**Kick-off: radio-controlled demolition robot**

A rental firm with depots in several cities wants a tracked, mains-powered demolition robot with a breaker, so that nobody stands beside falling concrete. Operators change weekly, rubble hits every side, and repairs are done in a depot with hand tools and a hoist. Worn joints and broken covers must be replaceable there.

**Targets**
- 100 machines a year. Factory cost aim: 45,000 euros with breaker.
- Drives through a 900 mm doorway.
- At most 1,600 kg with breaker, for goods lifts.
- Chisel reaches at least 3.3 m out from the axis about which the arm turns, 3.8 m above the floor and 1.2 m below it. It works all round without driving.
- Carries tools up to 160 kg.
- Drives at 2 km/h or more.
- 18.5 kW from 380 V three-phase. Site outlets are fused at 32 A.
- Oil stays at or below 75 °C in steady breaking on a 30 °C day.
- Operator up to 50 m away by radio. The emergency stop meets ISO 13849 category 3, the electrics EN 60204-1.

**Given interfaces**
- The firm's breakers weigh 136 kg and take 25 to 45 L/min at 150 bar. Their flange is 336 x 280 mm with eight M16 bolts, at ±145 mm one way and ±35 and ±117 mm the other.
- The firm's trailing lead has four 10 mm² cores and is 23 mm across.

**Our means**
We machine, weld, cut, form and paint steel in house. Regional suppliers offer castings, forgings, plastic mouldings, formed plastics, gears, rubber, hydraulics, electrics and circuit boards.

Please come back with a layout, the sizing of every axis, and an honest list of what still needs testing.

# The design

**1. Work out what the long arm does to a narrow machine**

At full reach the tool's 160 kg hangs about 3.1 m from the slew axis. I allow 210 kg for the arm, centred 1.3 m out. Together they tilt the machine with 160 × 3.1 + 210 × 1.3 = 769 kg m, or 7.5 kN m.

**2. Stand on four folding legs**

Standing on the tracks is simpler. At the brief's limits, though, the track edge lies at most 0.45 m out. 1,230 kg × 0.45 = 554 kg m then holds against 160 × 2.2 + 210 × 0.7 = 499 kg m from tool and arm at 3.3 m reach. A further downward force of some 190 N on the chisel would tip the machine, and breaking a ceiling gives more.

With the legs down, the foot pins stand 709 mm out. 1,094 kg × 0.709 = 776 kg m holds against 507 kg m, even at this arm's longer reach. Some 870 N downward on the chisel would use up the difference, so the thrust in ceiling work must be worked out and, if higher, limited before release. The tracks hang 111 mm clear. For doorways the legs swing up 118°.

With the legs up, the tracks' outer edges lie 0.39 m out. 1,094 × 0.39 = 427 kg m then stands against 160 × 2.71 + 210 × 0.91 = 625 kg m, so the arm at full side reach tips the machine. Before release the controller therefore needs a lock, proven by test, that keeps the arm folded until all four feet carry load, and the legs down until it is folded again. This costs sensors, still to be chosen, and the use of the arm while driving. Still to be worked out are how far out the arm may stand on the tracks, on slopes too, what senses this and the load on each foot, and how surely the lock must work.

Each leg cylinder pushes 69 kN at a lever of 77 mm, or 5.3 kN m. Over 432 mm that gives 12 kN at the foot. With the arm over one side, two feet share about 12.5 kN of the 14.4 kN weight.

**3. Turn the arm and leave the power pack still**

Motor and pump are 770 mm long. Turning with the arm, and laid across behind its foot, their corners would sweep over 500 mm and strike walls. So they lie in a fixed hull between the tracks. Only a turret with covers of 380 mm radius turns.

The hull is 450 mm wide, of 10 mm S355 plate, and the tracks' inner edges are 480 mm apart.

If all valves sat in the hull, five arm functions would need ten hoses through the slew axis, and these would limit turning. A second valve bank on the turret needs only pressure, return, a load signal and four wires. These pass through a swivel with a slip ring, so the arm turns without end.

**4. Size the slew for starting and stopping**

Arm and tool have about 2,000 kg m² at full reach. Reaching 6 rpm in one second takes 1.3 kN m. The 560 N m motor gives 3.0 kN m through 96:18 before losses, and I rate it at 2.4. Sixteen M12 screws hold each race of the slewing ring. On the smaller circle, 320 mm across, the tilting moment loads the worst one with 4 × 7.5 / (16 × 0.32) = 5.9 kN.

**5. Let one cylinder push the arm out**

The booms are 715, 1,185 and 820 mm long, and the chisel tip lies 1,075 mm beyond. Stretched out, 160 + 715 cos 44° + 1,185 + 820 + 1,075 gives about 3,750 mm.

The second boom's cylinder could stand on the first boom, but the second boom would then turn with it through all 83°. I stand it on the turret. The second boom now turns only some 27 to 37° as the first swings, so reaching out takes mostly one lever.

At 18 MPa:

| Joint | Available | Needed with 160 kg, estimated |
|---|---|---|
| First boom | 52 kN pull | 35 kN |
| Second boom | 51 kN push | 41 kN |
| Third boom | 51 kN × 128 mm = 6.5 kN m | 2.3 kN m |
| Tool tilt | 22.6 kN × 92 mm = 2.1 kN m | 0.7 kN m |

**6. Close the second boom against twist**

The slew can twist this boom with 3.6 kN m. An open channel of the same 10 mm plate would reach 3.6 × 10⁶ × 10 / 71,300 = 505 MPa, beyond S355. A closed box, 90 × 62 mm between plate centres at its slimmest, sees 3.6 × 10⁶ / (2 × 5,580 × 10) = 32 MPa. A diaphragm closes each end.

**7. One pin diameter for the depot to stock**

The foot pin of the first boom's cylinder is among the hardest loaded: 34.6 kN × 46 mm / 4,210 mm³ = 380 MPa. Mild steel would bend, so pins are hardened 42CrMo4, 35 mm across. Boom and leg pivots turn in greased bronze bushes.

A slit taper sleeve at each end, driven by the pin's cap, locks the pin in its fork with some 350 N m. The bushes drag with 120 N m at most. At these pivots wear therefore stays in the bushes, which can be pressed out.

**8. Drive each track to the limit of its grip**

A track carrying half the weight grips dry concrete with about 0.8 × 7.1 = 5.7 kN. 800 N m at the sprocket's 127 mm gives 6.3 kN, enough for a skid turn. 52 rpm gives 2.5 km/h. The tensioner's springs are preloaded to 17 kN, because reversing at the drive's peak of 1,000 N m pulls the idler with 16 kN.

**9. Match pump, outlet and cooler**

41 cm³ at 1,470 rpm gives 60 L/min, which at 18 MPa is 18 kW of oil power. With pump losses the motor would be overloaded, and even its rated 18.5 kW draws 35 A, 3 A more than the outlets' fuses are rated for. So the pump's power limit is set to 15 kW at the shaft. Some 17 A magnetise the motor and hardly fall with the load; the 30.6 A that do the work fall to 30.6 × 15 / 18.5 = 24.8 A. Together that makes √(24.8² + 17²) = 30 A, and the controls take 1 A more. Breaking needs 45 L/min at 15 MPa, or 11 kW: about 13 kW at the shaft and 27 A.

Four fans draw air through the body and blow it out through the cooler. Cooler and surfaces shed an estimated 0.27 kW/K, and the motor warms the air by about 5 K. With 8 kW of heat the oil settles near 30 + 5 + 8/0.27 = 65 °C.

**10. Let the cost aim choose plate and formed plastic**

Steel castings would need patterns for every boom and bracket. Laser-cut plate with turned bosses needs none, and a change costs one new cutting file.

Injection tools for the large covers might cost 300,000 euros, or 600 euros a machine over five years. Thermoformed ASA, 4 mm thick, needs only simple moulds. It also lets radio pass, so the aerial stands protected under the rear hood.

**11. Route lines and stop circuit for rough use**

The hoses that run up the arm lie in rubber cushions, staggered on the booms so that they pass each other as the elbow folds. Steel roofs cover the couplings. Two cleats hold the trailing lead and take its drag.

The stop button and the radio receiver each have a contact in both channels of a safety relay. It cuts the valve supply and the motor contactor. Load-holding valves then hold the cylinders, and spring brakes hold slew and tracks.

**Bought parts**

Motor, pump, valves, cylinders, travel drives, tracks, slewing ring, swivel, cooler, breaker and electrical devices.

**Making**
- Booms, hull, legs and turret: laser- or plasma-cut S355, some plates bent, then welded. Bosses enter their holes with 0.4 mm play. Pivots are line-bored after welding, so distortion doesn't put them out of line.
- Slew deck: plasma-cut, then faced on both sides. Its rails stand 6 mm over the hull's edges, so that a cutter can face them in one plane.
- Tub, tank, guards and electrical box: laser-cut and bent S235.
- Pins, caps, bushes, rollers and idlers: turned. Pins and wheels are hardened and ground.
- Pinion: turned, broached, hobbed and induction hardened.
- Covers: thermoformed with 3° of draft on the hoods' sides, then routed.

**Assembly**
1. Weld, machine and paint the frames; press in the bushes.
2. Fit track gear, drives and tracks, then leg cylinders and legs.
3. Lower in tank, motor with pump, and cooler. Add the valves, lay the hoses to pump, cooler and legs, and fit the electrical box.
4. Bolt on the slew deck and connect the hoses to swivel, slew motor and tracks. Add turret and arm from the base outward.
5. Fit the breaker, the arm's hoses and the remaining wiring; fill and test. Close the covers.

**Service**

Once the covers are off and the lines below are uncoupled, sixteen M10 bolts outside the ring gear release deck, turret and arm as one lift. The suction strainer is reached through a belly plate. With the trailing lead unplugged and the cable guide unbolted, the rear hood comes off while the turret covers stay in place.

**Check against the brief**
- 900 mm door: met, about 790 mm over the hood screws with legs folded.
- 1,600 kg: met, 1,440 kg.
- Reach: met, 3.75 m out and 4.31 m up. Below the floor it is 1.37 m with the legs fully down.
- All-round work: met, the slew turns without end; over the tail the arm must pass above the cable guide. Stability at full side reach: not shown with the legs down until the chisel's thrust is worked out and tested; missed with the legs up, as nothing yet keeps the arm folded.
- 160 kg tool: cylinder forces suffice by calculation on every joint; fatigue of the arm's welds is to be tested.
- Breaker interface: met; the tool plate carries all eight bolts and the arm bank limits oil to 45 L/min and 150 bar.
- Trailing lead: met; the cleats are bored for its 23 mm, and the 70 A plug has three poles and earth for its four cores.
- Depot repair: laid out for it, as bushes press out and covers unscrew; to be tried with hand tools and a hoist. Rubble striking the 4 mm covers: to be tested.
- 2 km/h: met, 2.5 km/h.
- 18.5 kW at 380 V: met only by the motor's rating. The pump's power limit leaves 15 kW at the shaft: enough for breaking, but several movements at once get slower. 32 A outlets: not yet shown; about 31 A at that limit and 28 A in breaking, both with the controls, but the magnetising current is an estimate. The motor's data and the regulator's tolerance must confirm the 31 A, or the limit be set lower. Direct starting on these fuses: the starting current must be set against their melting curve, then tested; if they blow, a soft starter has to be added.
- 75 °C oil: to be tested; estimate 65 °C.
- 50 m radio: to be tested; the aerial sits low among steel.
- Emergency stop to ISO 13849 category 3, electrics to EN 60204-1: laid out for both, to be tested.
- Cost: not costed; bought parts and shop hours must be added up against the 45,000 euros before release. Plate weldments, thermoformed covers, one pin diameter and an arm with no position sensing beyond its folded state serve it.

Weak spots still open: the tool hose bends at the elbow close to its 70 mm minimum radius; this is to be measured on the folded arm, and the hose loops moved if it bends tighter. The second boom's end welds are its most stressed places under a side push and need a stress calculation and a fatigue test. Stroke ends are the arm's only stops, so the operator must keep the tool off the machine; a risk assessment must settle whether position sensors have to limit the arm there. The model doesn't yet have the lock on arm and legs with its sensors, which is needed before release.

design.py (build123d, millimetres) builds the pieces and their assembly, and ends with product, the parts list, where each made piece names the folder of its shop programs. Its other words: bodies: what moves as one, the first standing still; joins: how the copies of a body hold; joints: a tree, each at 0 in the pose drawn; stops: copies that meet at the end of a range; loops: pins that close a linkage; couples: gears, screws, belts and cables; followers: pushed along until they touch; order: each copy with the way it comes from, and how far; show: about six seconds of the product at work; digs: goes into the ground; yearly: how many are made in a year; spec: the ratings, loads, sizes and flows of such a product; drives: what moves each axis; tools: tool points with their payload; harnesses: wires and cables with their ends, holds and runs, cut to length. Part 1 of 6:

FILE: design.py
"""Tracked electro-hydraulic demolition robot, 18.5 kW, on its outriggers and with a breaker.

x points forward and z up; the origin lies on the floor under the slew axis.
"""
import math
from collections import defaultdict, namedtuple

from build123d import *


# ---------------------------------------------------------------- pivots
PIN, PIN_PLAY = 35, 0.05  # H7 bores, f7 pins
PIN_LENGTH = {"Stub pin": 74, "Roller axle": 81.6, "Short pin": 98, "Idler pin": 80, "Fork pin": 124, "Long pin": 152}
# Each cap drives a slit sleeve up the pin's cone, which locks the pin in its fork with some 350 N m; the bushes drag with 120 at most
SLEEVE_L, SLEEVE_WALL, SLEEVE_TAPER, SLEEVE_SLIT, SLEEVE_PROUD, SLEEVE_GRIP = 12, 1.5, 10, 1.5, 1, 0.08
PIN_THREAD, PIN_THREAD_DEPTH, PIN_DRILL_DEPTH = 12, 24, 30
LEAD_IN = 1
CAP_D, CAP_T, CAP_RIM, LEG_CAP_T = 48, 7, (32, 2), 10  # rim: inside, and height round the bolt
BUSH_D, BUSH_L, BUSH_PRESS = 41, 30, 0.08  # the bore closes by as much, and is turned that much over
TUBE_D, TUBE_L, LEG_TUBE_L = 60, 98, 106
EYE_D, EYE_W = 58, 40
BOSS_D, BOSS_L, SEAT = 54, 28, 0.4  # seat: play of a boss in its laser-cut hole
SIDE_PLAY, SPACER_L = 1, 29.5  # between an eye or a tube and its fork; spacers centre the eyes in wide forks
FORK, CHEEK = TUBE_L / 2 + SIDE_PLAY, 12  # half the gap of a fork; its plates
PITCH = {3: 0.5, 4: 0.7, 5: 0.8, 6: 1, 8: 1.25, 10: 1.5, 12: 1.75, 16: 2}
CLEAR = {3: 3.4, 4: 4.5, 5: 5.5, 6: 6.6, 8: 9, 10: 11, 12: 13.5, 16: 17.5}
CLINCH = {5: (6.4, 8.7, 2), 6: (8.7, 11, 4)}  # self-clinching nuts: hole, body, height

# ---------------------------------------------------------------- arm; points are (along the link, across it)
BOOM1_L, BOOM2_L, BOOM3_L = 715, 1185, 820
BOOM1_ANGLE, BOOM2_ANGLE, BOOM3_ANGLE, TOOL_ANGLE = 122, 51, -40, -2
SHOULDER, REACH_FOOT, LIFT_FOOT = (160, 860), (-55, 855), (300, 836)  # on the turret
REACH_EYE = (750, 91)  # on the first boom
LIFT_EYE, DIPPER_FOOT = (259, -68), (446, -89)  # on the second
JIG_HOLES = [(200, 10), (480, -12)]  # M10, for the line-boring jig; behind the hoses
DIPPER_EYE, TILT_FOOT, ROCKER_PIVOT = (154, -177), (5, 106), (721, -6)  # on the third
ROCKER_L, TILT_EYE, LINK_L, LINK_PIVOT = 276, (192, 56), 208, (183, -54)
BOOM_IN, BOOM_SIDE, BOOM_SKIN = 37, 8, 6  # half the inner width; side plates; top and bottom plates
BOOM2_T, BOOM2_R, BOOM2_LAND = 10, 25, 4  # the second boom's box, which the slew twists with 3.6 kN m: plates, bends, land for the seams
BOOM2_IN = FORK - BOOM2_T
BOOM2_TOP, BOOM2_BELLY, BOOM2_ENDS = [(1095, 34), (1010, 34), (755, 46), (86, 46)], -38, (126, 1056)
VENT_HOLE = 6  # lets the air out of a box as it is welded shut
LINK_IN, LINK_H, LINK_SKIN = 32, 72, 6
LOOP_L, LOOP_H, TURRET_LOOP_H, LOOP_T = 94, 72, 54, 10
HOSE_D = {3: 6, 6: 12, 8: 16, 10: 18, 12: 20, 16: 24, 19: 28}  # by bore
# Hose, place across the loop and height in it. On the booms each hose has a plane of its own, so that they pass each other as the arm folds
CUSHION_BORES = {"tool": (12, 21, 14), "tilt": (8, 0, 33), "dipper": (8, -19, 50)}
TURRET_BORES = {name: (bore, across, 22) for name, (bore, across, _) in CUSHION_BORES.items()}
LOOP1_AT, LOOP2_AT = (450, 2), (295, -8)
LOOP1_TOE, LOOP2_TOE = 22, -15  # both lead the hoses toward the outside of the elbow, which widens their bend when it is folded
TURRET_LOOP_AT, TURRET_LOOP_DIP, LOOP_PAD = (10, 922), 20, ((-8, 20), (-80, 55))  # from here the hoses roll round the shoulder, one inside the other
BULKHEAD_AT, BULKHEAD_GUSSET, BULKHEAD_GUSSET_AT = 855, (30, 6), -30
TOOL_LINE, TILT_LINE = (2, 112), (-52, 95)  # across the second boom, and out from its middle
ROOF_FROM, ROOF_L, ROOF_W, ROOF_T, ROOF_SLOPE, ROOF_LIP = (755, 46), 345, 82, 4, -2.6, (26, 30)  # lip: width, and how far it is turned down
TOOL_AXIS, TOOL_TOP, TOOL_PLATE = 60, -115, (336, 280, 20)
TOOL_RING_L = 14
TOOL_BOLTS = [(x, y) for x in (-145, 145) for y in (-117, -35, 35, 117)]
HOSE_EAR = (26, 156)
BREAKER_FLANGE, BREAKER_L, BREAKER_NOSE, CHISEL_D, CHISEL_TIP = 24, 610, 457, 48, 940
CHISEL_TOP, CHISEL_FLOAT, BLOW_STROKE, BLOW_OVERRUN, RETAINER_Z = 440, 30, 60, 10, 510  # overrun: the piston's way on after it strikes
BREAKER_PORT, BREAKER_PORT_LEAN = (22, 98, -125), 22

Ram = namedtuple("Ram", "bore rod tube closed stroke nose eye")  # nose: from the gland to the rod's pin, closed
# The stroke ends are the stops, and the links stay clear of each other at any setting of the four cylinders.
# The chisel reaches 3,750 out, 4,310 up and 1,480 under the tracks.
REACH_RAM = Ram(70, 35, 80, 630, 280, 107, EYE_W)  # pulls 52 kN; the arm at full reach with 160 kg asks 35
LIFT_RAM = Ram(60, 35, 70, 590, 280, 50, EYE_W)  # pushes 51 kN, of which 41 are asked; its linkage's nearest dead centres lie at 556 and 909
DIPPER_RAM = Ram(60, 35, 70, 545, 390, 45, EYE_W)
TILT_RAM = Ram(50, 30, 60, 558, 285, 108, EYE_W)
LEG_RAM = Ram(70, 40, 82, 380, 190, 50, 80)
RAM_NECK, RAM_BASE, RAM_PISTON, RAM_BLOCK = 35, 47, 28, 30
OIL_MPA = 18
SHIELD_T, OUTER_SHIELD, INNER_SHIELD = 3, (92, 49), (82, 43)  # width, and height over the cylinder's axis
OUTER_SHIELD_SCREWS, INNER_SHIELD_SCREWS = (62, 88), (-68, -46)

# ---------------------------------------------------------------- chassis
HULL_X, HULL_IN, HULL_T, HULL_Z = (-856, 535), 215, 10, (240, 500)
HULL_OUT, FLOOR_TOP = HULL_IN + HULL_T, HULL_Z[0] + HULL_T
RAIL_W, RAIL_H = 30, 25
RAIL_Y = HULL_OUT + RAIL_W / 2
DECK_X, DECK_Z, DECK_T, DECK_STOCK = (-200, 370), 702, 24, 25  # faced on both sides, flat within 0.1
RAIL_PROUD, RAIL_FACING = 6, 2  # the deck's rails stand over the hull's edges, and are faced in one plane after welding
DECK_RAIL_H = RAIL_W - RAIL_FACING
DECK_TOP = DECK_Z + DECK_T
DECK_BOLTS = [-182, -146, -110, 110, 146, 182, 266, 350]  # all outside the ring gear: deck, turret and arm lift off as one
FENDER_T, FENDER_Y = 8, 310.6
BELLY_X, BELLY_WINDOW, BELLY_LAP, BELLY_T = -50, (180, 150), 30, 3  # the strainer is changed from below
BELLY_SCREWS = [(BELLY_X + a * (BELLY_WINDOW[0] + BELLY_LAP) / 2, b * BELLY_WINDOW[1] / 2) for a in (-1, 1) for b in (-1, 1)]
UNION_X, UNION_Y, UNION_WINDOW, UNION_LAP = -655, 135, (120, 130), 22  # the travel motors' hose unions are reached from below
UNION_SCREWS = [(UNION_X + a * (UNION_WINDOW[0] + UNION_LAP) / 2, b * 185) for a in (-1, 1) for b in (-1, 1)] + [(UNION_X, 0)]
HOSE_WINDOW, END_WINDOW, NECK, NECK_Z = (170, 74, 20), (170, 170, 20), (200, 10), 366
SIDE_WINDOW, SIDE_WINDOWS, EDGE_GUARD_T = (190, 130, 30), [(-45, 607), (215, 607)], 4  # ways for hoses and air
HULL_CLAMPS = {"slew": (85, 640, 0), "front right": (365, 595, 0), "front left": (365, 555, 0), "rear right": (-690, 570, 180), "rear left": (-690, 610, 180),
               "track": (-540, 548, 225), "rear drain": (-450, 320, 0), "front drain": (-160, 385, 18)}  # x, z and the bearing of their hoses
DECK_CLAMP, CLAMP_L, CLAMP_H, CLAMP_BORE_Z = (-172, -24), 30, 30, 13.5
Clamp = namedtuple("Clamp", "bore width gap bolt")  # gap: between the axes of its two hoses
TWIN_CLAMPS = {"Twin clamp": Clamp(6, 36, 20, 6), "Track hose clamp": Clamp(10, 53, 29, 8)}  # DIN 3015-3, groups 1 and 2
TRACK_CLAMP = TWIN_CLAMPS["Track hose clamp"]
SENSOR_CLIPS = [(x, 686) for x in (-170, 90, 340)]

# ---------------------------------------------------------------- outriggers; points are (outward, up) from the leg's hinge
LEG_X, LEG_HINGE, LEG_SWING = (654, -975), (277, 312), 118
FOOT_PIN, LEG_RAM_FOOT = (432, -234), (-20, 112)
LEG_IN, LEG_T, LEG_RING_D, LEG_RING_L = 54, 8, 72, 14
LEG_BACK = ((501, -207), (226, 34))  # the ends of its upper face
LEG_BACK_RELIEF = 12  # under the guard that plate stops short, to pass the cylinder's valve
BRACKET_IN, BRACKET_T, BRACKET_Z = 43, 10, (258, 474)
NECK_L, NECK_RIB = LEG_X[0] - BRACKET_IN - BRACKET_T - HULL_X[1], (125, 36)  # rib: half its width on the bracket, and its depth at the hull's side
NECK_RIB_Z = (NECK_Z - NECK[0] / 2 - HULL_T, NECK_Z + NECK[0] / 2)
CUP_D, CUP_L, CUP_RECESS = 66, 32, (52, 16)
SOLE, FOOT_LUG_IN, FOOT_SWING = (160, 150, 12), 41, 20  # the foot lands with the leg 15 degrees up
GUARD_T, GUARD_W, GUARD_L, GUARD_SLOPE, GUARD_CREASE, GUARD_LAP = 3, 144, 256, 35, 23, 10
GUARD_TAIL, KNUCKLE_AT, KNUCKLE_D, KNUCKLE_L, KNUCKLE_PIN = 150, 190, 22, 84, 12
GUARD_SWING, GUARD_HEEL, GUARD_STOP = 100, 38, (26, 20)  # its heel meets a bar before it can topple: from the knuckle, and width
GRILLE, GRILLE_Z = (250, 112, 3), 375
GRILLE_SCREWS = [(x, y) for x in (-113, 0, 113) for y in (-47, 47)]

# ---------------------------------------------------------------- tracks
TRACK_Y, TRACK_W, TRACK_PITCH, TRACK_LINKS = 315, 150, 84, 33
AXLE_Z, SPROCKET_X, IDLER_X = 266, -645, 342
WHEEL_R, TRACK_BAND, TRACK_LUG, TRACK_SAG, TRACK_SCALLOP = 116, 22, 17, 18, 7  # the band's edges stand back between the cores
SPROCKET_TEETH, SPROCKET_TIP, SPROCKET_T = 19, 131, 20
HUB_D, HUB_BOLT_R, DRIVE_SPIGOT, DRIVE_BOLT_R, DRIVE_BOLTS = 130, 77, 120, 86, 8
DRIVE_SEAT_R = 100  # all that stands still keeps 16 from the track's band round the sprocket
ROLLER_X, ROLLER_R, AXLE_SPACER = (-392, -158, 76), 48, (22, 8)
TRACK_WINDOW, HORNS, HORN_H = 11, (12, 20), 17  # from the track's middle
HORN_WAY, HORN_WAY_DEPTH = (10, 22), 20  # the wheels' treads run on the unbroken band outside the horns
DRIVE_TUBE = (150, 8)  # ties the travel motor's seat to the hull
WHEEL_BORE, WHEEL_BUSH_L, WHEEL_FLANGE, WHEEL_PRESS = 45, 25, (55, 5), 0.05  # ISO 2795 flanged bush
WHEEL_RECESS, WHEEL_SEAL_W, LIP_SQUEEZE, WHEEL_GAP = (60, 9.5), 4, 0.8, 2  # gap: between a wheel and its fork
COLLAR_D, COLLAR_PRESS, WHEEL_FLOAT = 50, 0.04, 0.3  # the bush's flange bears on a hard collar inside the seal: 4 MPa in a skid turn
COLLAR_BORE, COLLAR_L = PIN - PIN_PLAY - COLLAR_PRESS, WHEEL_GAP + WHEEL_RECESS[1] - WHEEL_FLANGE[1] - WHEEL_FLOAT
ROLLER_Z = AXLE_Z - WHEEL_R + ROLLER_R
FRAME_IN, FRAME_T, FRAME_X, FRAME_Z = 41, 8, (-466, 388), (170, 312)
YOKE_OUT, YOKE_T, YOKE_L, TENSIONER_L, TENSIONER_Z = 40, 12, 150, 290, 275
YOKE_H, YOKE_NOSE, YOKE_PLAY = 52, 30, 0.5  # its arms slide between guides on the frame's plates
IDLER_GUIDE, IDLER_GUIDE_X, PLUG_D, PLUG_PITCH = (100, 14), (275, 320), 10, 32  # the upper guide lies ahead, over the pin; holes for plug welds
IDLER_GUIDES = [(x, AXLE_Z + way * (YOKE_H / 2 + YOKE_PLAY + IDLER_GUIDE[1] / 2)) for x, way in zip(IDLER_GUIDE_X, (-1, 1))]
IDLER_RETREAT, IDLER_FLATS, IDLER_FLAT_R = 35, 28, 1  # 70 mm of slack, where lifting the horns over the idler takes 53
GREASE_VALVE = -34  # along the tensioner; it is reached with the skirt taken off
GREASE_VALVE_X = IDLER_X - YOKE_L - TENSIONER_L + GREASE_VALVE
BEAM_X, BEAM_Z, BEAM = (-275, 190), 278, (120, 60, 6)
SKIRT_Y, SKIRT_T, SKIRT_LOW, SKIRT_SPACER_D = 68, 4, 165, 16
SKIRT_EARS, SKIRT_EAR_R, FRAME_EAR_R = [(x, 176) for x in ROLLER_X], 18, 12
SKIRT_SCREWS = SKIRT_EARS + [(x, 262) for x in (-188, -77)]

# ---------------------------------------------------------------- power pack
MOUNT_H, MOTOR_H, MOTOR_D, MOTOR_L, MOTOR_FACE = 30, 180, 352, 580, -190  # IEC 180M
MOTOR_Z = FLOOR_TOP + MOUNT_H + MOTOR_H
MOTOR_FEET = [(x, y) for x in (-121, -362) for y in (-139.5, 139.5)]  # IEC 180M: 279 x 241
MOTOR_FOOT_HOLE, MOTOR_FOOT_T, MOUNT_STUD = 14.5, 22, 42  # IEC 180M: plain holes for M12
PUMP_PILOT, PUMP_BOLTS, PUMP_L, PUMP_SPLINE = 101.6, 146, 190, (13, 16)  # SAE B, two bolts, 13 teeth of 16/32 pitch
TANK_X, TANK_W, TANK_H, TANK_T, TANK_LID_T, TANK_FOOT = (60, 484), 414, 242, 3, 6, (40, 380, 12)
TANK_Z = FLOOR_TOP + TANK_FOOT[2]
TANK_TOP = TANK_Z + TANK_H + TANK_LID_T
TANK_BOLTS = [(x, y) for x in (110, 430) for y in (-150, 150)]
FILTER_AT, FILTER_TURN, SENSOR_AT, SUCTION_Z, SUCTION_D = (425, 10), 55, (430, 130), 315, 42
FILLER_AT, FILLER_D, FILLER_L, FILLER_THREAD, FILLER_HOLE = (455, -125), 50, 175, 42, 100
DRAIN_X = (190, 350)  # either side of the baffle
CLEAN_OUT_AT, CLEAN_OUT, CLEAN_OUT_LAP, TANK_GASKET_T, TANK_GASKET_SQUEEZE = (245, 123), (200, 110), 24, 2, 0.4
LEAK_AT, PORT_THREAD, PORT_BOSS, SUCTION_BEND = (110, -160), 20, (44, 12), 48  # ports M20 x 1.5
CASE_DRAIN_AT, SLEW_DRAIN_AT, DRAIN_UNION_L = (172, 470), (175, -110), 24  # the travel motors' in the tank's rear wall (y, z), over the oil; the slew motor's in its lid
FILTER_D, FILTER_BOLTS, SPIGOT_L = 66, 45, 18
COOLER_X, COOLER_Y, COOLER_Z, COOLER, COOLER_SEAL_W = -228, -330, 682, (840, 46, 200), 15
FANS, FAN_D, FAN_PITCH, FAN_DEPTH, FAN_GUARD, FAN_GAP = 4, 176, 190, 38, 3, 6  # the guards stay 11 from the rails; gap: from them to the blades
BAFFLE_T, BAFFLE_Z, BAFFLE_FRONT, BAFFLE_SCREWS = 2, (757, 830), (-372, -438), [(x, 769) for x in (-600, -425)]  # front: x at the seal's top strip, and at its own top
SHELF_Z, SHELF_L, SHELF_KNEE = COOLER_Z - COOLER[2] / 2, 900, 535  # the cooler's shelf roofs a duct; knee: where it leaves the hull's side
DUCT_SLOT, DUCT_SLOTS, DUCT_SLOT_PITCH = (20, 66), 28, 28  # in the right fender: the warm air leaves downward, over the track
COOLER_LUG = (26, 30, 5)
COOLER_BOLTS = [(COOLER_X + way * (COOLER[0] + COOLER_LUG[0]) / 2, COOLER_Y) for way in (-1, 1)]
COOLER_STAYS = [(COOLER_X + way * 392, z) for way, z in ((-1, 637), (1, 685))]  # two more screws draw its bosses against the rails
SECTION_W, BANK_W, BANK_H, PORT_GAP, PORT_H = 40, 70, 92, 36, 26
BODY_BANK, BODY_SECTIONS, ARM_BANK, ARM_SECTIONS = (-290, 272), 7, (-258, 0), 5
ELBOWS = {"Elbow DN6": (6, 90, 26), "Long elbow DN6": (6, 90, 48), "Half elbow DN6": (6, 45, 18), "Long elbow DN12": (12, 90, 52), "Half elbow DN12": (12, 45, 22),
          "Elbow DN10": (10, 90, 26), "Long elbow DN10": (10, 90, 52), "Elbow DN16": (16, 90, 28), "Half elbow DN16": (16, 45, 24)}  # bore, angle, height of the knee
ELBOW_STUDS, ELBOW_STUD_L = {6: (14, 1.5, 19), 10: (18, 1.5, 24), 12: (22, 1.5, 27), 16: (27, 2, 32)}, 12  # ISO 6149, by bore: thread, pitch, lock nut

# ---------------------------------------------------------------- slew and turret
MODULE, RING_TEETH, PINION_TEETH, BACKLASH = 5, 96, 18, 0.3
PINION_X = MODULE * (RING_TEETH + PINION_TEETH) / 2
RING_H, RING_STEP, RACE_R, RING_BORE_R, INNER_BOLT_R, OUTER_BOLT_R, RING_BOLTS = 60, 12, 185, 140, 160, 210, 16
PINION_W, PINION_PILOT, SLEW_SPLINE, SPLINE_PLAY = 40, 27, (14, 12), 0.08  # ANSI B92.1, 14 teeth of 12/24 pitch; 560 N m press its flanks with 45 MPa
SLEW_PILOT, SLEW_BOLTS = 82.55, 106.4  # SAE A, two bolts
SWIVEL_D, SWIVEL_BOLT_R = 110, 74
SWIVEL_DOG, SWIVEL_DOG_D, SWIVEL_FLOAT = (-88, 0), 20, 2  # one dog in a radial slot turns the spindle and can't push it aside
FIXTURE_HOLES = [(x, 0) for x in (-145, 145)]  # in the turret's flange, between its cheeks
SWIVEL_PORTS, SWIVEL_PORT, SWIVEL_SOCKET = [(28, -92), (28, 92)], (27, 30), (-20, -108)  # port: diameter, and its elbow over the turret
FACING, RING_PILOT_R = 3, RACE_R + 0.05  # a milled recess in the deck and a spigot under the turret centre the ring
RING_Z = DECK_TOP - FACING
# Two nipples under the right fender feed the ring while the turret turns: its race through the deck, its teeth by a spout
GREASE_THREAD, GREASE_POINT_THREAD, GREASE_POINTS, GREASE_UNION_L = 8, 12, [(-110, 472), (-150, 472)], 18  # both threads have a pitch of 1
SPOUT_WALL, SPOUT_R, SPOUT_H, SPOUT_REACH, SPOUT_THREAD, SPOUT_GAP = 2, 16, 27, 32, 8, 3
GREASE_PORTS = {"teeth": polar(MODULE * (RING_TEETH / 2 + 1) + SPOUT_GAP + SPOUT_REACH, -28), "race": polar(INNER_BOLT_R, -1.5 * 360 / RING_BOLTS)}
TURRET_Z, TURRET_T, TURRET_R, APRON_R, APRON_T = RING_Z + RING_H - FACING, 20, 235, 350, 8
TURRET_TOP = TURRET_Z + TURRET_T
LAMP_AT, LAMP, LAMP_FOOT_SCREWS = (152, 188, 962), (44, 90, 84), (35, 65)

# ---------------------------------------------------------------- covers
BODY_X, BODY_Y, NOSE_Y, NOSE_FROM = (-894, 545), 390, 315, 244
HOOD_Z, HOOD_TOP, DECK_COVER_TOP, NOSE_TOP = 652, 875, 790, 705
HOOD_STEP, NOSE_SLOPE_FROM, HOOD_SEAM = (-438, -342), 388, -3
WALL, HOOD_EDGE, HOOD_DRAFT, HOOD_LEAN = 4, 18, 3, 5
HOOD_OPENING_R, SCALLOP_R, SCALLOP_Y = 355, 389, 378  # round the turret, in the front hood and in the rear one
VENT_D, VENT_PITCH, VENT_X, HOOD_VENT_Z, TUB_VENT_Z = 18, 35, -617, 698, 597
HOOD_SCREW_Z, REAR_SCREW_X, FRONT_SCREW_X, WING_SCREW, NOSE_SCREW_Y = 663, (-852, -448, -25), (20, 218), 265, 38
SEAM_SCREW, NOSE_POST_Z = (8, 746), (512, 638)
WASHERS = {"Hood washer": (18, 6.4, 1.6), "Cover washer": (15, 5.3, 1.2), "Earth washer": (12, 6.4, 1.6), "Flange washer": (30, 17, 3),
           "Sealing washer": (14, 8.7, 1), "Mount washer": (24, 13, 2.5)}  # ISO 7093 on the plastic, ISO 7089
NOSE_WASHER_T, NOSE_WASHER_SQUEEZE = 2, 0.5  # rubber washers take up the draft of the hood's nose
TUB_T, TUB_TOP, TUB_KNEE, TUB_CHINE, TUB_GAP = 3, 674, 570, 48, 0.25
TUB_X = (BODY_X[0] + 7, BODY_X[1] - 5.3)
TUB_CORNER, MITRE_GAP = (175, 28, 38), 0.2  # the facet by which the chine rises at the tail: length, rise and angle
DOME_R, DOME_Z, DOME_TOP, DOME_FLAT, DOME_LEDGE, DOME_SLOT, DOME_FALL = 380, 797, 1095, 358, 882, 98, 3
LAMP_SLOTS = [(260, 344), (257, 339), (251, 331), (243, 320), (232, 305), (218, 286), (200, 262)]  # from and to in x
LAMP_SLOT_Z, LAMP_SLOT_PITCH, LAMP_SLOT_W = 896, 20, 14
HATCH_T, HATCH_GAP, HATCH_FROM, HATCH_Z, HATCH_CORNER = 1.5, 0.05, 107, (800, 1038), 75
SERVICE_X, SERVICE_Z = (-300, -145), (850, 995)  # the opening behind the hatch
HATCH_SCREWS = [(109, 950), (123, 1024), (160, 1024)]  # bearing from the front, height
DOME_SCREWS = [(19, 826), (109, 826), (160, 826)]
DOME_POST, POST_Y, POST_CLIP_Z, STRAP_T, ANGLE_SCREW_R = (-97, 122), 152, 1030, 5, 335
GUIDE_X, GUIDE_W, GUIDE_T, GUIDE_TOP, GUIDE_EYE = (-1005, -480), 76, 3, 995, (-597, 975)
BRIDGE_X, BRIDGE_T, BRIDGE_TOP, BRIDGE_LEG = (-580, -480), 8, 868, 195
BRIDGE_BOLTS = [(x, y) for x in (BRIDGE_X[0] + 25, BRIDGE_X[1] - 25) for y in (-RAIL_Y, RAIL_Y)]
GUIDE_FOOT, INLET_X, INLET_STUD = (138, 130, 10), -530, 14
GUIDE_BOLTS = [(x, y) for x in (-35, 35) for y in (-53, 53)]
LOCK_PIN, LOCK_THREAD = (6, 96, 36, 56, 9), 18  # wire, stem, arm, handle, bend radius
LEAD_D, LEAD_Z, LEAD_CLAMP_X, LEAD_PIN_Z = 23, 948, (-695, -860), 972  # H07RN-F 4G10
CLEAT_L, CLEAT_SQUEEZE, CLEAT_CAP, CLEAT_SCREW_Y = 30, 1, 18, 23  # two screws draw it shut, and its bore then squeezes the sheath

# ---------------------------------------------------------------- electrical box
BOX_X, BOX_Y, BOX_Z, BOX_H, BOX_T = (-856, -630), 280, 650, 171, 3
RIM_OUT, RIM_IN, RIM_T, LID_GASKET_T, LID_GASKET_SQUEEZE, LID_T = 15, 8, 4, 4, 1.2, 3  # the lid's screws stand outside the walls
BOX_FLOOR, BOX_TOP = BOX_Z + BOX_T, BOX_Z + BOX_H
LID_Z = BOX_TOP + RIM_T + LID_GASKET_T - LID_GASKET_SQUEEZE
BOX_BOLTS = [(x, y) for x in (-832, -660) for y in (-RAIL_Y, RAIL_Y)]
LID_SCREWS = [(x, 135 * k) for x in (BOX_X[0] - 8, BOX_X[1] + 8) for k in range(-2, 3)] + [(sum(BOX_X) / 2, y) for y in (-BOX_Y - 8, BOX_Y + 8)]
DEVICES = {"Motor breaker": (-207, 54, 75), "Contactor": (-140, 54, 95), "Control fuses": (-15, 36, 70), "Safety relay": (25, 23, 105),
           "Power supply": (72, 48, 105)}  # y, width, height
DEVICE_X, DEVICE_L, TERMINAL_Z = -760, 76, 712
DEVICE_SCREWS = [(way * (DEVICE_L / 2 + 7), 0) for way in (-1, 1)]
BOARD_AT, BOARD, BOARD_HOLES, STANDOFF_H = (-755, 175), (120, 110, 1.6), (54, 49), 10
POWER_GLANDS, POWER_THREAD = {"mains": (-70, 688), "motor": (-140, 700)}, 40  # y and z in the front wall
FRONT_GLANDS, SIGNAL_THREAD = {"fan": (125, 760), "sensor": (165, 760)}, 16
END_GLANDS = {"radio": (-785, 750), "bus": (-745, 750)}  # x and z in the left wall
STOP_AT, SWITCH_AT, KNOB_HOLE, PANEL_THREAD = (0, 775), (-72, 760), 50, 22  # in the tail, between the stowed legs
SWITCH_BODY, RECEIVER_AT = (64, 100), (-785, 272)
SWITCH_SCREWS = [(a * 24, b * 24) for a in (-1, 1) for b in (-1, 1)]  # the 48 x 48 front mounting of cam switches takes the switching torque
AERIAL_AT, AERIAL_L, AERIAL_THREAD, AERIAL_BRACKET = (-530, 345, 670), 175, 16, (60, 60)  # on the tub's rim, under the plastic hood, 100 from any steel beside it
EARTHS = {"mains": (-670, 10), "motor": (-672, -205), "lid": (-660, 75), "supply": (-834, 135), "0 V": (-668, 150)}  # in the floor, a screw for each conductor
LID_EARTH, BOND_AT, BOND_X, EARTH_WASHER_T = (-675, -20), (130, 700), -603, 0.7  # in the lid, in the front wall, on the left rail
EARTH_SEAT = EARTH_WASHER_T + WASHERS["Earth washer"][2]
BOX_RAIL_HOLES = {**{x: 8 for x, _ in BOX_BOLTS + BRIDGE_BOLTS}, BOND_X: 6}


# ================================================================ sketching and modelling aids
Lobe = namedtuple("Lobe", "at r")


def polar(r, degrees, at=(0, 0)):
    return at[0] + r * math.cos(math.radians(degrees)), at[1] + r * math.sin(math.radians(degrees))


def bearing(a, b):
    return math.degrees(math.atan2(b[1] - a[1], b[0] - a[0]))


def bolt_circle(r, count, start=0):
    return [polar(r, start + 360 * k / count) for k in range(count)]


def contour(*nodes):
    """A face through corners (x, y), rounded corners (x, y, r) and, running anticlockwise, round Lobes."""
    rounds = [(n.at, n.r) if isinstance(n, Lobe) else (n[:2], 0) for n in nodes]
    lines = []
    for (a, ra), (b, rb) in zip(rounds, rounds[1:] + rounds[:1]):
        out = bearing(a, b) - math.degrees(math.acos((ra - rb) / math.dist(a, b)))
        lines.append([Vector(polar(ra, out, a)), Vector(polar(rb, out, b))])
    ways = [(b - a).normalized() for a, b in lines]
    arcs = []
    for k, node in enumerate(nodes):
        if len(node) == 3:
            back = node[2] * math.tan(math.radians(ways[k - 1].get_angle(ways[k]) / 2))
            lines[k - 1][1] -= ways[k - 1] * back
            lines[k][0] += ways[k] * back
        if (lines[k][0] - lines[k - 1][1]).length > 1e-6:
            arcs.append(Edge.make_tangent_arc(lines[k - 1][1], ways[k - 1], lines[k][0]))
    face = Face(Wire(arcs + [Edge.make_line(a, b) for a, b in lines]))
    return face if face.normal_at().Z > 0 else -face


def beside(path, distance):
    """The open polyline that runs at this distance to the left of path."""
    ways = [bearing(a, b) for a, b in zip(path, path[1:])]
    turns = [(a, (b - a + 180) % 360 - 180) for a, b in zip(ways[:1] + ways, ways + ways[-1:])]
    return [polar(distance / math.cos(math.radians(turn / 2)), way + turn / 2 + 90, p) for p, (way, turn) in zip(path, turns)]


def bent_section(path, t, r):
    """The section of a sheet of thickness t that lies left of path and is bent to the inner radius r."""
    near, far = list(path), beside(path, t)
    for k in range(1, len(path) - 1):
        left = (bearing(path[k], path[k + 1]) - bearing(path[k - 1], path[k])) % 360 < 180
        near[k], far[k] = (*near[k], r + t * left), (*far[k], r + t * (not left))
    return contour(*near, *far[::-1])


def holes(d, *points):
    with Locations(*points):
        Circle(d / 2, mode=Mode.SUBTRACT)


def windows(length, height, r, *points):
    with Locations(*points):
        RectangleRounded(length, height, r, mode=Mode.SUBTRACT)


def slots(length, width, points, rotation=0):
    with Locations(*points):
        SlotOverall(length, width, rotation=rotation, mode=Mode.SUBTRACT)


def prism(face, plane, start, end, mode=Mode.ADD):
    """Extrudes a face, drawn on plane, between two heights over it."""
    extrude(plane.offset(start) * face, end - start, dir=plane.z_dir, mode=mode)


def rod(d, start, way, length, mode=Mode.ADD):
    add(Solid.make_cylinder(d / 2, length, Plane(Vector(start), z_dir=way)), mode=mode)


def drill(d, starts, way, depth):
    add([Solid.make_cylinder(d / 2, depth, Plane(Vector(p), z_dir=way)) for p in starts], mode=Mode.SUBTRACT)


def hexagon(flats, start, way, length, mode=Mode.ADD):
    prism(contour(*bolt_circle(flats / math.sqrt(3), 6)), Plane(Vector(start), z_dir=way), 0, length, mode)


def oblong(x, y, r=0):
    return contour(*[(u, v, r) if r else (u, v) for u, v in ((x[0], y[0]), (x[1], y[0]), (x[1], y[1]), (x[0], y[1]))])


def block(x, y, z, r=0, mode=Mode.ADD):
    """A box between three pairs of limits, with its upright edges rounded."""
    prism(oblong(x, y, r), Plane.XY, *z, mode)


def turned(*profile, plane=Plane.XY, mode=Mode.ADD):
    """Revolves (radius, height) points about the normal of plane."""
    revolve(plane * (Plane.XZ * contour(*profile)), Axis(plane.origin, plane.z_dir), mode=mode)


def fold(plane, a, b, angle, t, r):
    """Bends the sheet that lies on plane along its edge a-b (metal to the left), upward for a positive angle.
    Gives the plane of the flange: x runs from b to a, y away from the bend."""
    start, end = plane.from_local_coords(b), plane.from_local_coords(a)
    edge = Plane(start, x_dir=end - start, z_dir=plane.z_dir)
    axis = Axis(start + plane.z_dir * (t + r if angle > 0 else -r), edge.x_dir * math.copysign(1, angle))
    revolve(edge * (Plane.XZ * oblong((0, math.dist(a, b)), (0, t))), axis, abs(angle))
    swing = Axis((0, 0, 0), axis.direction)
    return Plane(axis.position + (start - axis.position).rotate(swing, abs(angle)), edge.x_dir, edge.z_dir.rotate(swing, abs(angle)))


def gear_outline(teeth, root_fillet=0):
    """Involute teeth of MODULE at 20 degrees; the first is centred on x."""
    pitch_r = MODULE * teeth / 2
    base_r, root_r, tip_r = pitch_r * math.cos(math.radians(20)), pitch_r - 1.25 * MODULE, pitch_r + MODULE

    def half(r):
        rolled = [math.tan(a) - a for a in (math.radians(20), math.acos(min(base_r / r, 1)))]
        return math.degrees((math.pi * MODULE / 2 - BACKLASH) / (2 * pitch_r) + rolled[0] - rolled[1])

    foot_r, edges = max(base_r, root_r), []
    root_half = half(foot_r) * (foot_r / root_r) ** 1.2  # under the base circle the flanks run about parallel
    radii = [foot_r + (tip_r - foot_r) * (k / 4) ** 1.5 for k in range(5)]
    for k in range(teeth):
        mid = 360 * k / teeth
        for side in (-1, 1):
            edges.append(Edge.make_spline([Vector(polar(r, mid + side * half(r))) for r in radii]))
            if foot_r > root_r:
                edges.append(Edge.make_line(polar(root_r, mid + side * root_half), polar(foot_r, mid + side * half(foot_r))))
        edges.append(Edge.make_three_point_arc(*[polar(tip_r, mid + side * half(tip_r)) for side in (-1, 0, 1)]))
        edges.append(Edge.make_three_point_arc(*[polar(root_r, mid + a) for a in (root_half, 180 / teeth, 360 / teeth - root_half)]))
    face = Face(Wire(edges))
    return face.fillet_2d(root_fillet, [v for v in face.vertices() if v.center().length < root_r + 0.01]) if root_fillet else face


X, Y, Z = Vector(1, 0, 0), Vector(0, 1, 0), Vector(0, 0, 1)
ORIGIN = (0, 0, 0)
BOTH = (-1, 1)  # the right side, which faces -y, and the left


# ================================================================ hoods and turret covers, thermoformed
WING_ANGLE = -bearing((NOSE_FROM, BODY_Y), (BODY_X[1], NOSE_Y))
HOOD_VENTS = [(VENT_X + VENT_PITCH * k, HOOD_VENT_Z + VENT_PITCH * row) for row in range(4) for k in range(9 - row)]
HOOD_SLOPE = Plane((sum(HOOD_STEP) / 2, 0, (HOOD_TOP + DECK_COVER_TOP) / 2), Y, (HOOD_TOP - DECK_COVER_TOP, 0, HOOD_STEP[1] - HOOD_STEP[0]))
SLOPE_VENTS = [HOOD_SLOPE.from_local_coords((30 * k, 24 * row - 36)) for k in range(-11, 12) for row in range(4)]


def hood_wall(side, turn=0):
    """The outside of the hoods' side wall or, with turn, of its wing toward the nose."""
    return Plane((NOSE_FROM, side * BODY_Y, HOOD_Z), polar(1, -side * turn), (*polar(1, side * (90 - turn)), math.tan(math.radians(HOOD_DRAFT))))


def on_wall(x, z, side, turn=0):
    wall = hood_wall(side, turn)
    return wall.from_local_coords((x - NOSE_FROM, side * (HOOD_Z - z))), wall.z_dir


def side_screws(front, side):
    """Where the screws in one side of the front or the rear hood bear, and the way out."""
    spots = [on_wall(x, HOOD_SCREW_Z, side) for x in (FRONT_SCREW_X if front else REAR_SCREW_X)]
    return spots + [on_wall(*SEAM_SCREW, side), on_wall(NOSE_FROM + WING_SCREW, HOOD_SCREW_Z, side, WING_ANGLE)] * front


def hood_screws(front):
    nose = [(Vector(BODY_X[1] - 0.3, side * NOSE_SCREW_Y, HOOD_SCREW_Z), X) for side in BOTH]
    return side_screws(front, -1) + side_screws(front, 1) + nose * front


def hood_holes(front):
    """Every drilled hole of a hood: diameter, mouth and the way out."""
    found = [(CLEAR[6], *spot) for spot in hood_screws(front)]
    if not front:
        found += [(VENT_D, *on_wall(x, z, side)) for x, z in HOOD_VENTS for side in BOTH]
        found += [(12, *on_wall(-846, 688, side)) for side in BOTH]
        found += [(13, p, HOOD_SLOPE.z_dir) for p in SLOPE_VENTS if math.hypot(p.X, p.Y) > SCALLOP_R + 16]
        for y, z in (STOP_AT, SWITCH_AT):
            found.append((KNOB_HOLE, Vector(BODY_X[0] + (z - HOOD_Z) * math.tan(math.radians(HOOD_LEAN)), y, z), (-X).rotate(Axis.Y, HOOD_LEAN)))
    return found


def pierce(found):
    add([Solid.make_cylinder(d / 2, 4 * WALL, Plane(at + out * WALL, z_dir=-out)) for d, at, out in found], mode=Mode.SUBTRACT)


def creases(body, where):
    """The sharp edges whose middle lies in a region."""
    faces = body.faces()
    return [e for e in body.edges() if where(e.center()) and Vector.get_angle(*[f.normal_at(e @ 0.5) for f in faces if e in f.edges()]) > 5]


def hood_body(inset, below=0):
    """The solid that both hoods are cut from, less a skin of inset; below lengthens it under the rim."""
    low, lean = HOOD_Z - below, math.tan(math.radians(HOOD_DRAFT))
    tail = lambda z: (BODY_X[0] + (z - HOOD_Z) * math.tan(math.radians(HOOD_LEAN)), z)
    nose = lambda z: (BODY_X[1] - (z - HOOD_Z) * lean, z)
    ridge = beside([nose(low - 20), nose(NOSE_TOP), (NOSE_SLOPE_FROM, DECK_COVER_TOP), (HOOD_STEP[1], DECK_COVER_TOP),
                    (HOOD_STEP[0], HOOD_TOP), tail(HOOD_TOP), tail(low - 20)], inset)
    for k, r in ((2, 40 - inset), (3, 40 + inset), (4, 40 - inset)):
        ridge[k] = (*ridge[k], r)
    with BuildPart() as body:
        prism(contour(*ridge), Plane.XZ, -BODY_Y - 20, BODY_Y + 20)
        for side in BOTH:
            for turn in (0, WING_ANGLE):
                split(bisect_by=hood_wall(side, turn).offset(-inset), keep=Keep.BOTTOM)
        split(bisect_by=Plane.XY.offset(low))
        fillet([e for e in body.edges() if abs(e.center().X - NOSE_FROM) < 5 and abs(e.tangent_at().Z) > 0.9], 36 - inset)
        fillet(creases(body, lambda at: at.Z > low + 1), HOOD_EDGE - inset)
    return body.part


def hood(front):
    with BuildPart() as piece:
        add(hood_body(0))
        add(hood_body(WALL, 5), mode=Mode.SUBTRACT)
        split(bisect_by=Plane.YZ.offset(HOOD_SEAM + (1 if front else -1)), keep=Keep.TOP if front else Keep.BOTTOM)
        prism(turret_opening(front), Plane.XY, DECK_COVER_TOP - HOOD_EDGE, HOOD_TOP, Mode.SUBTRACT)
        pierce(hood_holes(front))
        if front:
            drill(FILLER_HOLE, [(*FILLER_AT, HOOD_TOP)], -Z, HOOD_TOP - NOSE_TOP)
        else:
            prism(guide_opening(), Plane.XY, HOOD_TOP - 2 * WALL, HOOD_TOP, Mode.SUBTRACT)
    return piece.part


def turret_opening(front):
    """The rear hood's is wider than the turret's covers, so that this hood comes off with them in place."""
    with BuildSketch() as opening:
        Circle(HOOD_OPENING_R if front else SCALLOP_R)
        Rectangle(4 * SCALLOP_R, 2 * SCALLOP_Y, mode=Mode.INTERSECT)
        if not front:
            fillet([v for v in opening.vertices() if abs(v.Y) > HOOD_OPENING_R], 100)
    return opening.face()


def guide_opening():
    a, b = (size / 2 + 2 for size in GUIDE_FOOT[:2])
    return oblong((INLET_X - a, INLET_X + a), (-b, b), 10)


def make_rear_hood():
    return hood(front=False)


def make_front_hood():
    return hood(front=True)


def radial(degrees, side, r=0):
    """The upright plane that faces out at this bearing from the front; its y is the height."""
    return Plane(polar(r, side * degrees), polar(1, side * degrees + 90), polar(1, side * degrees))


def dome_body(side, inset, below=0):
    """Half of the turret's dome, less a skin of inset. Its shoulder is broad in front and tight behind."""
    r, core = DOME_R - inset, 40 - inset
    sections = []
    for degrees in range(0, 181, 10):
        t = min(max((145 - degrees) / 120, 0), 1)
        full = t * t * (3 - 2 * t)
        wide, high = 25 + 245 * full - inset, 25 + 200 * full - inset
        roof = lambda at, down=0: (at, DOME_TOP - inset - down - (polar(at, degrees)[1] - DOME_SLOT) * math.tan(math.radians(DOME_FALL)))
        corners = [roof(r - wide), roof(core), (core, DOME_Z - below), (r, DOME_Z - below), roof(r, high)]
        shoulder = Edge.make_bezier(roof(r, high), roof(r, 0.45 * high), roof(r - 0.45 * wide), roof(r - wide))
        section = Face(Wire([Edge.make_line(a, b) for a, b in zip(corners, corners[1:])] + [shoulder]))
        sections.append(Plane.XZ.rotated((0, 0, side * degrees)) * section)
    flat = beside([(DOME_R + 20, DOME_LEDGE - 22), (DOME_FLAT, DOME_LEDGE), (DOME_FLAT, DOME_TOP + 20)], inset)
    with BuildPart() as body:
        loft(sections)
        (a, b, c), far = [(side * y, z) for y, z in flat], side * (DOME_R + 30)
        prism(contour(a, (*b, 8 + inset), c, (far, c[1])), Plane.YZ, -DOME_R, DOME_R, Mode.SUBTRACT)  # the flat over the ledge
        fillet(creases(body, lambda at: side * at.Y > DOME_FLAT - 20 and at.Z > DOME_Z), 10 - inset)
    return body.part


def roof_screw(side):
    y, z = polar(DOME_POST[1] - DOME_SLOT, -DOME_FALL, (DOME_SLOT, DOME_TOP))
    return Vector(DOME_POST[0], side * y, z), Z.rotate(Axis.X, -side * DOME_FALL)


def dome_holes(side):
    seats = [(5, *spot) for spot in HATCH_SCREWS] + [(CLEAR[5], *spot) for spot in DOME_SCREWS]
    found = [(d, radial(a, side, DOME_R).origin + Z * z, radial(a, side).z_dir) for d, a, z in seats]
    return found + [(CLEAR[5], *roof_screw(side))]


def dome_openings(side):
    """The lamp's slots and the service opening behind the hatch, as seen from the side."""
    along = lambda ends: sorted(-side * x for x in ends)
    heights = [LAMP_SLOT_Z + LAMP_SLOT_PITCH * k for k in range(len(LAMP_SLOTS))]
    grille = [oblong(along(ends), (z, z + LAMP_SLOT_W), 6) for ends, z in zip(LAMP_SLOTS, heights)]
    return grille + [oblong(along(SERVICE_X), SERVICE_Z, 30)]


def turret_cover(side):
    with BuildPart() as piece:
        add(dome_body(side, 0))
        split(bisect_by=Plane((0, side * DOME_SLOT, 0), z_dir=Y * side))
        add(dome_body(side, WALL, 5), mode=Mode.SUBTRACT)
        extrude([radial(90, side) * face for face in dome_openings(side)], DOME_R, dir=Y * side, mode=Mode.SUBTRACT)
        pierce(dome_holes(side))
    return piece.part


def make_right_turret_cover():
    return turret_cover(-1)


def make_left_turret_cover():
    return turret_cover(1)


# ================================================================ pivots
def flat_bar(length, width, t):
    with BuildPart() as piece:
        with BuildSketch():
            Rectangle(length, width, align=(Align.MIN, Align.CENTER))
        extrude(amount=t)
    return piece.part


def bent_strip(path, width, t, r):
    with BuildPart() as piece:
        extrude(bent_section(path, t, r), width / 2, both=True)
    return piece.part


def sleeve(outer, bore, length, edge=LEAD_IN):
    with BuildPart() as piece:
        with BuildSketch():
            Circle(outer / 2)
            holes(bore, (0, 0))
        extrude(amount=length)
        chamfer(piece.edges().filter_by(GeomType.CIRCLE), edge)
    return piece.part


def cone_r(depth):
    """The radius of a pin's cone at this depth from its end."""
    return PIN / 2 - SLEEVE_WALL - (SLEEVE_L - SLEEVE_PROUD - depth) * math.tan(math.radians(SLEEVE_TAPER))


def pin(length, coned=True):
    half, core, r = length / 2, PIN_THREAD / 2 - 0.9, (PIN - PIN_PLAY) / 2
    cone = [(cone_r(LEAD_IN) - LEAD_IN, 0), (cone_r(LEAD_IN), LEAD_IN), (cone_r(SLEEVE_L), SLEEVE_L), (r, SLEEVE_L + LEAD_IN)]
    end = cone if coned else [(r - LEAD_IN, 0), (r, LEAD_IN)]
    with BuildPart() as piece:
        turned((0, -half), *[(at, depth - half) for at, depth in end], *[(at, half - depth) for at, depth in end[::-1]], (0, half))
        for way in BOTH:
            turned((0, 0), (PIN_THREAD / 2, 0), (PIN_THREAD / 2, -PIN_THREAD_DEPTH), (core, -PIN_THREAD_DEPTH), (core, -PIN_DRILL_DEPTH),
                   (0, -PIN_DRILL_DEPTH - 0.6 * core), plane=Plane(Z * way * half, z_dir=Z * way), mode=Mode.SUBTRACT)
    return piece.part


def taper_ring():
    r, narrow, wide, edge = (PIN + SLEEVE_GRIP) / 2, cone_r(LEAD_IN - SLEEVE_PROUD), cone_r(SLEEVE_L - SLEEVE_PROUD - 0.4), 0.4
    with BuildPart() as piece:
        turned((narrow, 0), (r, 0), (r, SLEEVE_L - edge), (r - edge, SLEEVE_L), (wide + edge, SLEEVE_L), (wide, SLEEVE_L - edge), (narrow, LEAD_IN))
    return piece.part


def make_taper_sleeve():
    with BuildPart() as piece:
        add(taper_ring())
        block((0, PIN), (-SLEEVE_SLIT / 2, SLEEVE_SLIT / 2), (0, SLEEVE_L), mode=Mode.SUBTRACT)
    return piece.part


def make_stub_pin():
    return pin(PIN_LENGTH["Stub pin"])


def make_short_pin():
    return pin(PIN_LENGTH["Short pin"])


def make_roller_axle():
    """It slips in between the painted plates of the track frame, and its two bolts clamp it there."""
    return pin(PIN_LENGTH["Roller axle"], coned=False)


IDLER_FLAT_FROM = YOKE_OUT - FRAME_T - IDLER_FLAT_R


def idler_pin_blank():
    return pin(PIN_LENGTH["Idler pin"], coned=False)


def make_idler_pin():
    """The flats on one end key it in the yoke; the frame's plates shut it in."""
    with BuildPart() as piece:
        add(idler_pin_blank())
        for side in BOTH:
            prism(oblong(sorted((side * IDLER_FLATS / 2, side * PIN)), (IDLER_FLAT_FROM, 2 * YOKE_OUT), IDLER_FLAT_R), Plane.YZ, -PIN, PIN, Mode.SUBTRACT)
    return piece.part


def make_fork_pin():
    return pin(PIN_LENGTH["Fork pin"])


def make_long_pin():
    return pin(PIN_LENGTH["Long pin"])

def make_pin_cap():
    r, hole, inside, top = CAP_D / 2, CLEAR[PIN_THREAD] / 2, CAP_RIM[0] / 2, CAP_T + CAP_RIM[1]
    with BuildPart() as piece:
        turned((hole, 0), (r, 0), (r, top - 2), (r - 2, top), (inside + 1, top), (inside - 1, CAP_T), (hole, CAP_T))
    return piece.part


def make_axle_spacer():
    return sleeve(AXLE_SPACER[0], CLEAR[PIN_THREAD], AXLE_SPACER[1], 0.5)


def make_leg_pin_cap():
    r, hole, sink = CAP_D / 2, CLEAR[PIN_THREAD] / 2, 13.5  # for ISO 10642 M12
    with BuildPart() as piece:
        turned((hole, 0), (r, 0), (r, LEG_CAP_T - 2), (r - 2, LEG_CAP_T), (sink, LEG_CAP_T), (hole, LEG_CAP_T - sink + hole))
    return piece.part


def make_bush():
    return sleeve(BUSH_D + BUSH_PRESS, PIN + BUSH_PRESS, BUSH_L, 0.8)


def pivot_tube(length):
    with BuildPart() as piece:
        add(sleeve(TUBE_D, BUSH_D, length))
        drill(8, [(0, 0, length / 2)], X, TUBE_D)  # M8 x 1 for the grease nipple
    return piece.part


def make_boom_tube():
    return pivot_tube(TUBE_L)


def make_leg_tube():
    with BuildPart() as piece:
        add(pivot_tube(LEG_TUBE_L))
        add(sleeve(TUBE_D, PIN_THREAD, LEG_TUBE_L, 4), mode=Mode.INTERSECT)  # weld chamfers: the seams are dressed flush under the leg
    return piece.part


def make_eye_boss():
    return sleeve(BOSS_D, PIN, BOSS_L)


def make_eye_spacer():
    return sleeve(CAP_D, PIN + 0.2, SPACER_L)


def make_tool_ring():
    return sleeve(BOSS_D, PIN, TOOL_RING_L)


def make_leg_ring():
    return sleeve(LEG_RING_D, PIN, LEG_RING_L)


def make_cup_boss():
    with BuildPart() as piece:
        add(sleeve(CUP_D, PIN, CUP_L))
        drill(CUP_RECESS[0], [(0, 0, CUP_L)], -Z, CUP_RECESS[1])  # sinks the cap under the swinging leg
    return piece.part


# ================================================================ booms and tool linkage
SKIN_R = 14
BOOM1_FRONT = [(40, -46), (670, -46)]
BOOM3_TOP = [(688, 24), (36, 24)]
LINK_SKIN_AT = [(22, 4 - LINK_H / 2), (LINK_L - 22, 4 - LINK_H / 2)]


def make_first_boom_side():
    with BuildPart() as piece:
        with BuildSketch():
            add(contour(Lobe((0, 0), 48), (120, -54, 400), (650, -54, 200), Lobe((BOOM1_L, 0), 48), Lobe(REACH_EYE, 42), (668, 66, 50), (230, 66, 400)))
            holes(TUBE_D + SEAT, (0, 0), (BOOM1_L, 0))
            holes(BOSS_D + SEAT, REACH_EYE)
        extrude(amount=BOOM_SIDE)
    return piece.part


def make_first_boom_front():
    return flat_bar(math.dist(*BOOM1_FRONT), 2 * BOOM_IN, BOOM_SKIN)


def make_first_boom_back():
    return bent_strip([(664, -34), (632, 58), (230, 58), (36, 43)], 2 * BOOM_IN, BOOM_SKIN, SKIN_R)


def make_second_boom_side():
    low, ridge = BOOM2_BELLY - BOOM2_LAND, [(x, y + BOOM2_LAND) for x, y in BOOM2_TOP]
    with BuildPart() as piece:
        extrude(contour((84, -4), *[(x, low) for x in BOOM2_ENDS], (1107, ridge[0][1]), *ridge[1:3], (78, ridge[3][1])), BOOM2_T)
    return piece.part


def make_second_boom_top():
    return bent_strip(BOOM2_TOP, 2 * BOOM2_IN, BOOM2_T, BOOM2_R)


def make_second_boom_belly():
    return flat_bar(BOOM2_ENDS[1] - BOOM2_ENDS[0], 2 * BOOM2_IN, BOOM2_T)


def diaphragm(top, vented):
    """Closes an end of the box, and is welded all round."""
    high = top - BOOM2_BELLY - 2 * BOOM2_T
    with BuildPart() as piece:
        add(flat_bar(high, 2 * BOOM2_IN, CHEEK))
        if vented:
            drill(VENT_HOLE, [(high / 2, 0, 0)], Z, CHEEK)
    return piece.part


def make_elbow_diaphragm():
    return diaphragm(BOOM2_TOP[-1][1], vented=True)


def make_wrist_diaphragm():
    return diaphragm(BOOM2_TOP[0][1], vented=False)


def make_elbow_cheek():
    with BuildPart() as piece:
        with BuildSketch():
            add(contour(Lobe((0, 0), 44), Lobe(LIFT_EYE, 40), (350, -92, 120), Lobe(DIPPER_FOOT, 40), (520, -56, 60), (604, -34, 8), (604, -12, 8), (350, 42, 100)))
            holes(PIN, (0, 0), LIFT_EYE, DIPPER_FOOT)
            slots(90, 16, [(356, -57)], -4)
            holes(10, *JIG_HOLES)
        extrude(amount=CHEEK)
    return piece.part


def make_wrist_cheek():
    """Deepest where it leaves the box, and runs out on the box's neutral line. Behind the hoses"""
    with BuildPart() as piece:
        with BuildSketch():
            add(contour(Lobe((BOOM2_L, 0), 46), (1104, 29, 100), (1000, 29, 200), Lobe((895, 0), 12), (1080, -62, 120)))
            holes(PIN, (BOOM2_L, 0))
        extrude(amount=CHEEK)
    return piece.part


def make_coupling_roof():
    wide, angle = ROOF_LIP
    with BuildPart() as piece:
        extrude(oblong((-ROOF_L / 2, ROOF_L / 2), (0, ROOF_W)), ROOF_T)
        lip = fold(Plane.XY, (ROOF_L / 2, ROOF_W), (-ROOF_L / 2, ROOF_W), angle, ROOF_T, 2 * ROOF_T)
        prism(contour((0, 0), (ROOF_L, 0), (ROOF_L, wide, 20), (0, wide, 20)), lip, 0, ROOF_T)
    return piece.part


def make_bulkhead_gusset():
    leg, t = BULKHEAD_GUSSET
    with BuildPart() as piece:
        extrude(contour((t, 0), (leg, 0), (leg, 4), (4, leg), (0, leg), (0, t)), t)
    return piece.part


def make_hose_bulkhead():
    with BuildPart() as piece:
        with BuildSketch():
            add(contour((-30, 0), (36, 0), (36, 86, 10), (-20, 86, 10), (-74, 62, 10), (-74, 28, 10)))
            holes(20, (TOOL_LINE[0], TOOL_LINE[1] - FORK))  # M20 x 1.5
            holes(16, (TILT_LINE[0], TILT_LINE[1] - FORK))  # M16 x 1.5
        extrude(amount=CHEEK)
    return piece.part


def loop_screw(high):
    """Its tip keeps the cushion in."""
    return Vector(0, high, CHEEK / 2)


def loop_plate(high):
    a, b, inside = LOOP_L / 2, LOOP_L / 2 - LOOP_T, high - LOOP_T
    with BuildPart() as piece:
        extrude(contour((b, 0), (a, 0), (a, high, 24), (-a, high, 24), (-a, 0), (-b, 0), (-b, inside, 14), (b, inside, 14)), CHEEK)
    return piece.part


def hose_loop(high):
    with BuildPart() as piece:
        add(loop_plate(high))
        drill(6, [loop_screw(high)], -Y, LOOP_T)
    return piece.part


def make_hose_loop():
    return hose_loop(LOOP_H)


def make_turret_hose_loop():
    return hose_loop(TURRET_LOOP_H)


def make_loop_pad():
    """Sets the turret's hose loop out from the cheek, so that the hoses pass the shoulder pin's bolt."""
    with BuildPart() as piece:
        extrude(oblong(*LOOP_PAD, 6), CHEEK)
    return piece.part


def cushion(loop_h, bores):
    half, high = LOOP_L / 2 - LOOP_T, loop_h - LOOP_T
    with BuildPart() as piece:
        for lip, z in ((1, (-2, 0)), (0, (0, CHEEK)), (1, (CHEEK, CHEEK + 2))):
            prism(contour((-half - lip, 0), (half + lip, 0), (half + lip, high + lip, 14 + lip), (-half - lip, high + lip, 14 + lip)), Plane.XY, *z)
        for bore, x, y in bores.values():
            drill(HOSE_D[bore], [(x, y, -2)], Z, CHEEK + 4)
        drill(5.5, [loop_screw(loop_h)], -Y, LOOP_T + 8)  # tight on the screw's tip
    return piece.part


def make_hose_cushion():
    return cushion(LOOP_H, CUSHION_BORES)


def make_turret_hose_cushion():
    return cushion(TURRET_LOOP_H, TURRET_BORES)


def make_third_boom_side():
    with BuildPart() as piece:
        with BuildSketch():
            add(contour(Lobe((0, 0), 45), (72, -118, 150), Lobe(DIPPER_EYE, 42), (262, -66, 130), (790, -54, 60), Lobe((BOOM3_L, 0), 40),
                        (690, 33), (150, 31, 150), Lobe(TILT_FOOT, 42)))
            holes(TUBE_D + SEAT, (0, 0), ROCKER_PIVOT, (BOOM3_L, 0))
            holes(BOSS_D + SEAT, DIPPER_EYE, TILT_FOOT)
        extrude(amount=BOOM_SIDE)
    return piece.part


def make_third_boom_top():
    return flat_bar(math.dist(*BOOM3_TOP), 2 * BOOM_IN, BOOM_SKIN)


def make_third_boom_belly():
    return bent_strip([(26, -48), (205, -118), (285, -58), (790, -47)], 2 * BOOM_IN, BOOM_SKIN, SKIN_R)


def make_rocker():
    with BuildPart() as piece:
        with BuildSketch():
            add(contour(Lobe((0, 0), 40), (178, 2, 60), Lobe((ROCKER_L, 0), 36), Lobe(TILT_EYE, 40)))
            holes(PIN, (0, 0), (ROCKER_L, 0), TILT_EYE)
        extrude(amount=CHEEK)
    return piece.part


def make_link_side():
    with BuildPart() as piece:
        with BuildSketch():
            add(contour(Lobe((0, 0), LINK_H / 2 + 1), Lobe((LINK_L, 0), LINK_H / 2 + 1)))
            holes(TUBE_D + SEAT, (0, 0), (LINK_L, 0))
        extrude(amount=LINK_SKIN)
    return piece.part


def make_link_web():
    return flat_bar(math.dist(*LINK_SKIN_AT), 2 * LINK_IN, LINK_SKIN)


def make_tool_cheek():
    with BuildPart() as piece:
        with BuildSketch():
            add(contour((-62, TOOL_TOP), (216, TOOL_TOP), Lobe(LINK_PIVOT, 33), (80, -26, 70), Lobe((0, 0), 35), (-62, -40, 20)))
            holes(PIN, (0, 0), LINK_PIVOT)
        extrude(amount=CHEEK)
    return piece.part
